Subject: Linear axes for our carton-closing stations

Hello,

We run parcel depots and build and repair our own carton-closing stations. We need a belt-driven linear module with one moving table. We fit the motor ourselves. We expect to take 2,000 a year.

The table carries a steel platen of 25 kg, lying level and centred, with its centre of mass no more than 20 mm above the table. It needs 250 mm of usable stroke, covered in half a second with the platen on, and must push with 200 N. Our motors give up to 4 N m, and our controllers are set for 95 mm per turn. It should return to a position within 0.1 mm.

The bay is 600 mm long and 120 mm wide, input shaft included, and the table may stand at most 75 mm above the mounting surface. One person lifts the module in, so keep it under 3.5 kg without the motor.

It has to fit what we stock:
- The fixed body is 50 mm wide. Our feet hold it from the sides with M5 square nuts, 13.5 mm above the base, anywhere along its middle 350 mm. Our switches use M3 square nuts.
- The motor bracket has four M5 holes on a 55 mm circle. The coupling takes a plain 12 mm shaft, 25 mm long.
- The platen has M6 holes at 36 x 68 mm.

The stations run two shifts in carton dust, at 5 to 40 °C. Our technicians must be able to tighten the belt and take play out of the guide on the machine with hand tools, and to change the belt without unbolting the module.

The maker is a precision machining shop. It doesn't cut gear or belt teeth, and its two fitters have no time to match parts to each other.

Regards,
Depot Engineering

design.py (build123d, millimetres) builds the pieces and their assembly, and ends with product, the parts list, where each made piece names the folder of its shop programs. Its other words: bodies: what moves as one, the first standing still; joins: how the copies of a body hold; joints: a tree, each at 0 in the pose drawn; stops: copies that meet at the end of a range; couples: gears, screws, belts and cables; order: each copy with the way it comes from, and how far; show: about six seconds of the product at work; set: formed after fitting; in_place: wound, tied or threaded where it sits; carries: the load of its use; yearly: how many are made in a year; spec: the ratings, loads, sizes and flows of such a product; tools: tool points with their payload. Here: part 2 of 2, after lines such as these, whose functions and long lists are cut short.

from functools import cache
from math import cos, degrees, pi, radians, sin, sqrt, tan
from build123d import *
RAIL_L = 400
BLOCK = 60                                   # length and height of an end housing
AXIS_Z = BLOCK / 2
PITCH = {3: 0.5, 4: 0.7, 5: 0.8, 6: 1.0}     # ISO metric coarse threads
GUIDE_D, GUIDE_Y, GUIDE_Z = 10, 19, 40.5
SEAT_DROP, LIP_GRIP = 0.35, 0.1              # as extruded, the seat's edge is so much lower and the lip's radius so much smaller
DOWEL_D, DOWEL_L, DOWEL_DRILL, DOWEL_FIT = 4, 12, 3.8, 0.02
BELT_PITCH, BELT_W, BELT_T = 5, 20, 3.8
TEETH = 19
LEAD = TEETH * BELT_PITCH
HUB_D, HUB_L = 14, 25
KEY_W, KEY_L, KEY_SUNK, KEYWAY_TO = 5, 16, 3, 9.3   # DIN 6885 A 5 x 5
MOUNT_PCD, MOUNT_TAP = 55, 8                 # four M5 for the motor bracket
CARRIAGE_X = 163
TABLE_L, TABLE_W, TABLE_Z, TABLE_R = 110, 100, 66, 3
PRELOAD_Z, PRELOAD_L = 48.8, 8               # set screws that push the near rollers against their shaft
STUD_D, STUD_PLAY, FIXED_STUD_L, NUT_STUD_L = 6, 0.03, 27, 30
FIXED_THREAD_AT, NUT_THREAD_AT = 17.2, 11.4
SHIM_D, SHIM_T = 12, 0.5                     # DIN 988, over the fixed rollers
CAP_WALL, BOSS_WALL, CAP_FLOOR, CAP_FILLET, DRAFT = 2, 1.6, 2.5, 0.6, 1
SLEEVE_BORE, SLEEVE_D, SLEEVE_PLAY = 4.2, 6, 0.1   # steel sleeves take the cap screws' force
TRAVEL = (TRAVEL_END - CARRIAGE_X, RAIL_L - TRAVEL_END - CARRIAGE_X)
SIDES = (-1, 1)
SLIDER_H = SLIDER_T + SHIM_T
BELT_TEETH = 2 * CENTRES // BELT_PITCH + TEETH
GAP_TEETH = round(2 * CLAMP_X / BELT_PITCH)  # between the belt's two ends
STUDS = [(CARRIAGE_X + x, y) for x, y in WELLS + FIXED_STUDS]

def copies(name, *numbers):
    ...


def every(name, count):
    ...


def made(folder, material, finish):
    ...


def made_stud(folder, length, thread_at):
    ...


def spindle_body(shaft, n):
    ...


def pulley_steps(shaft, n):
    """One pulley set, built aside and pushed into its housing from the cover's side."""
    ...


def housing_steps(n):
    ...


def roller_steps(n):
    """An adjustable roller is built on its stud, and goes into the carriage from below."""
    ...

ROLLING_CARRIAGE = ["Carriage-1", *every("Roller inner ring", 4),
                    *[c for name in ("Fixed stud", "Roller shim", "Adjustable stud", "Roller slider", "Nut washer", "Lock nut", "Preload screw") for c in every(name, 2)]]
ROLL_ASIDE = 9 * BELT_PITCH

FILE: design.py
def clamp_steps(n):
    """The carriage is rolled off a clamp, so that the belt's end is laid in and the pad screwed down in the open. It is rolled back, and the tension screws go in."""
    out = [-1 if n == 1 else 1, 0, 0]
    other = ["Belt clamp-2"] if n == 1 else ["Belt clamp-1", "Pressure pad-1", *every("Clamp screw", 2), *every("Tension screw", 2)]
    aside = {copy: [-out[0] * ROLL_ASIDE, 0, 0] for copy in ROLLING_CARRIAGE + every("Track roller", 4) + other}
    return [
        {"put": [f"Pressure pad-{n}"], "from": [0, 0, 1], "travel": 25, "aside": aside},
        {"put": copies("Clamp screw", 2 * n - 1, 2 * n), "from": [0, 0, 1], "travel": 20, "aside": aside},
        {"put": copies("Tension screw", 2 * n - 1, 2 * n), "path": [[52 * out[0], 0, 0], [0, 0, 20]]}]


def closing_steps(n):
    out = [-1 if n == 1 else 1, 0, 0]
    back = [-out[0], 0, 0]
    return [
        {"group": f"cap {n}", "steps": [
            {"put": [f"End cap-{n}"]},
            {"put": copies("Felt wiper", 2 * n - 1, 2 * n) + copies("Cap sleeve", 2 * n - 1, 2 * n), "from": back, "travel": 15},
            {"put": [f"Backing plate-{n}"], "from": back, "travel": 15}]},
        {"put": [f"@cap {n}"], "path": [[15 * out[0], 0, 0], [0, 0, 40]]},
        {"put": copies("Cap screw", 2 * n - 1, 2 * n), "from": out, "travel": 20},
        {"put": copies("Buffer", 2 * n - 1, 2 * n), "path": [[10 * back[0], 0, 0], [0, 0, 20]]},
        {"put": copies("Buffer screw", 2 * n - 1, 2 * n), "path": [[15 * back[0], 0, 0], [0, 0, 20]]}]


ROLLER = "V-groove track roller LV20/7, 7 x 22 x 11, for a 10 mm shaft, double row, sealed, 60 HRC, C0 1620 N"
PULLEY = f"flanged timing pulley HTD 5M, {TEETH} teeth, for a {BELT_W} mm belt, bore {HUB_D} H7 with keyway"
PATCH = "with nylon locking patch"
BLACK = "black anodised"
PER_DEGREE = LEAD / 360

product = {
    "name": "Toothed-belt linear module, 50 mm frame, 250 mm stroke",
    "yearly": 2000,
    "pieces": {
        "Rail": {**made("rail", "aluminium 6063-T6", "aluminium"), "set": True},
        "Guide shaft": made("guide_shaft", "hardened shaft steel", "chrome"),
        "End housing": made("end_housing", "aluminium 6063-T6", BLACK),
        "Bearing cover": made("bearing_cover", "aluminium 6061-T6", BLACK),
        "Input shaft": made("input_shaft", "steel C45", "steel"),
        "Idler shaft": made("idler_shaft", "steel C45", "steel"),
        "Buffer": made("buffer", "TPU", "black plastic"),
        "Carriage": made("carriage", "aluminium 6063-T6", BLACK),
        "Fixed stud": made_stud("fixed_stud", FIXED_STUD_L, FIXED_THREAD_AT),
        "Adjustable stud": made_stud("adjustable_stud", NUT_STUD_L, NUT_THREAD_AT),
        "Roller slider": {**made("roller_slider", "free-cutting steel 11SMnPb30", "blackened steel"),
                          "threads": [{"male": False, "d": STUD_D, "pitch": PITCH[STUD_D], "from": [0, 0, 0], "to": [0, 0, SLIDER_H]}]},
        "Belt clamp": made("belt_clamp", "aluminium 6061-T6", "aluminium"),
        "Pressure pad": made("pressure_pad", "aluminium 6061-T6", "aluminium"),
        "End cap": made("end_cap", "PA6", "#35c2c8 plastic"),
        "Backing plate": made("backing_plate", "mild steel S235", "zinc steel"),
        "Felt wiper": made("felt_wiper", "felt", "white felt"),
        "Belt": {"bought": f"open timing belt HTD 5M, {BELT_W} wide, {BELT_TEETH - GAP_TEETH} teeth, polyurethane with steel cords", "material": "TPU", "finish": "black rubber", "grams": 80},
        "Pulley": {"bought": PULLEY, "material": "aluminium 6061-T6", "finish": "aluminium", "grams": 29},
        "Bearing inner ring": {"bought": "BEARING 6001"},
        "Bearing outer ring": {"bought": "BEARING 6001"},
        "Track roller": {"bought": ROLLER, "material": "bearing steel 100Cr6", "finish": "steel", "grams": 15},
        "Roller inner ring": {"bought": ROLLER, "material": "bearing steel 100Cr6", "finish": "steel", "grams": 4},
        "Roller shim": {"bought": f"shim ring DIN 988 {STUD_D} x {SHIM_D} x {SHIM_T}", "material": "spring steel", "finish": "steel", "grams": 0.3},
        "Nut washer": {"bought": f"ISO7089 M{STUD_D}", "finish": "stainless steel"},
        "Lock nut": {"bought": f"ISO7040 M{STUD_D}", "finish": "stainless steel"},
        "Key": {"bought": f"parallel key DIN 6885 A {KEY_W} x {KEY_W} x {KEY_L}", "material": "steel C45", "finish": "steel", "grams": 3},
        "Dowel": {"bought": f"ISO2338 {DOWEL_D}x{DOWEL_L}"},
        "Cap sleeve": {"bought": f"steel spacer sleeve {SLEEVE_BORE} x {SLEEVE_D} x {CAP_FLOOR}", "material": "free-cutting steel 11SMnPb30", "finish": "zinc steel", "grams": 0.3},
        # Studs and lock nuts are tightened to 6 N m. Studs and these four kinds of screw go in with medium-strength threadlocker; M4 2.5 N m, M3 1 N m, buffers snug
        "Housing screw": {"bought": "ISO4762 M4x16", "finish": "blackened steel"},
        "Cover screw": {"bought": "ISO4762 M3x8", "finish": "blackened steel"},
        "Buffer screw": {"bought": "ISO7380 M3x8", "finish": "blackened steel"},
        "Clamp screw": {"bought": "ISO4762 M3x8", "finish": "blackened steel"},
        # These are turned again in service, and take no threadlocker; cap screws 1.5 N m
        "Preload screw": {"bought": f"ISO4026 M3x{PRELOAD_L} {PATCH}", "finish": "stainless steel"},
        "Tension screw": {"bought": f"ISO4762 M4x40 {PATCH}", "finish": "blackened steel"},
        "Cap screw": {"bought": f"ISO4762 M4x10 {PATCH}", "finish": "blackened steel"},
    },
    "bodies": {
        "frame": ["Rail-1"],
        "input": [*spindle_body("Input shaft-1", 1), "Key-1"],
        "idler": spindle_body("Idler shaft-1", 2),
        "carriage": [*ROLLING_CARRIAGE,
                     *[c for name in ("Clamp screw", "Tension screw", "Felt wiper", "Cap sleeve", "Cap screw") for c in every(name, 4)],
                     *[c for name in ("Belt clamp", "Pressure pad", "End cap", "Backing plate") for c in every(name, 2)]],
        **{f"roller {n}": [f"Track roller-{n}"] for n in (1, 2, 3, 4)},
    },
    "joins": [
        *[[shaft, "Rail-1", "crimp"] for shaft in every("Guide shaft", 2)],   # caulked in against the rail's lips; the housings stop their ends
        *[[dowel_pin, "Rail-1", "press"] for dowel_pin in every("Dowel", 4)],
        *[[bearing, "Input shaft-1", "press"] for bearing in copies("Bearing inner ring", 1, 2)],
        *[[bearing, "Idler shaft-1", "press"] for bearing in copies("Bearing inner ring", 3, 4)],
        # Retaining compound takes the play out of the drive's key, and alone holds the idler, which carries no torque
        ["Pulley-1", "Input shaft-1", "glue"], ["Pulley-2", "Idler shaft-1", "glue"],
    ],
    "joints": [
        {"name": "input", "type": "hinge", "on": "frame", "moves": "input", "at": [-BLOCK / 2, 0, AXIS_Z], "axis": [0, 1, 0], "range": [end / PER_DEGREE for end in TRAVEL]},
        {"name": "travel", "type": "slide", "on": "frame", "moves": "carriage", "at": [CARRIAGE_X, 0, GUIDE_Z], "axis": [1, 0, 0], "range": list(TRAVEL)},
        {"name": "idler", "type": "hinge", "on": "frame", "moves": "idler", "at": [RAIL_L + BLOCK / 2, 0, AXIS_Z], "axis": [0, 1, 0]},
        *[{"name": f"roller {n}", "type": "hinge", "on": "carriage", "moves": f"roller {n}", "at": [x, y, GUIDE_Z], "axis": [0, 0, 1]} for n, (x, y) in enumerate(STUDS, 1)],
    ],
    # No motor, switch or cable comes with the module: the user's motor turns the input shaft, 95 mm a turn.
    "couples": [
        {"follows": "travel", "drive": "input", "ratio": PER_DEGREE, "between": ["Belt clamp-1", "Pulley-1"], "belt": "Belt-1"},
        {"follows": "idler", "drive": "input", "between": ["Pulley-2", "Pulley-1"], "belt": "Belt-1"},
        *[{"follows": f"roller {n}", "drive": "travel", "between": [f"Track roller-{n}", f"Guide shaft-{1 if y < 0 else 2}"], "friction": True} for n, (_, y) in enumerate(STUDS, 1)],
    ],
    "stops": [
        {"joint": "travel", "at": TRAVEL[0], "between": ["End cap-1", "Buffer-1"]},
        {"joint": "travel", "at": TRAVEL[1], "between": ["End cap-2", "Buffer-3"]},
    ],
    "order": [
        {"put": ["Rail-1"]},
        {"put": every("Guide shaft", 2), "path": [[0, 0, -SEAT_DROP / 2], [RAIL_L + 10, 0, 0]]},
        {"group": "carriage", "steps": [
            {"put": ["Carriage-1"]},
            {"put": every("Roller shim", 2), "from": [0, 0, -1], "travel": 20},
            *[{"put": [f"Track roller-{n}", f"Roller inner ring-{n}"], "from": [0, 0, -1], "travel": 20} for n in (3, 4)],
            {"put": every("Fixed stud", 2), "from": [0, 0, -1], "travel": 40},
            *roller_steps(1), *roller_steps(2),
            {"put": every("Nut washer", 2), "from": [0, 0, 1], "travel": 20},
            {"put": every("Lock nut", 2), "from": [0, 0, 1], "travel": 20}]},   # only snug as yet
        {"put": ["@carriage"], "from": [-1, 0, 0], "travel": CARRIAGE_X + TABLE_L / 2 + 10},
        # The preload screws are turned in until the carriage has no play; then the lock nuts are tightened from above
        {"put": every("Preload screw", 2), "from": [0, -1, 0], "travel": 15},
        *housing_steps(1), *housing_steps(2),
        *pulley_steps("Input shaft-1", 1), *pulley_steps("Idler shaft-1", 2),
        *[{"put": [f"Belt clamp-{n}"], "path": [[way * 48, 0, 0], [0, 0, 35]]} for n, way in enumerate(SIDES, 1)],   # open, and still loose
        # The belt's tip is pushed into the drive's upper window. Turning the input shaft carries it round the pulley, along the rail's hollow and round the idler
        {"put": ["Belt-1"], "in_place": "threaded"},
        *clamp_steps(1), *clamp_steps(2),
        # The tension screws draw the belt to 250 N, at which 300 mm of it sounds at 93 Hz; later they are reached through the caps
        *closing_steps(1), *closing_steps(2),
    ],
    "tools": [{"on": "Carriage-1", "at": [CARRIAGE_X, 0, TABLE_Z], "payload_kg": 25}],
    "carries": [{"on": ["Carriage-1"], "newtons": 250}],
    "show": [
        {"move": {"input": 160 / PER_DEGREE}, "seconds": 1.5},
        {"move": {"input": -88 / PER_DEGREE}, "seconds": 2},
        {"move": {"input": 80 / PER_DEGREE}, "seconds": 1.5},
        {"move": {"input": 0}, "seconds": 1},
    ],
    "spec": {
        "size": [RAIL_L + 2 * BLOCK, TABLE_W, TABLE_Z], "grams": 3150,
        "mates": [["End housing-1", f"PCD {MOUNT_PCD}"]],
        "work": [{"drive": "input", "by": "motor", "out": "travel", "travel": TRAVEL[1] - TRAVEL[0], "newtons": 200}],
        "loads": [{"joint": "input", "newton_metres": 4}, {"on": "Carriage-1", "newtons": 250, "way": [0, 0, -1], "at": [CARRIAGE_X, 0, TABLE_Z]}],
    },
}
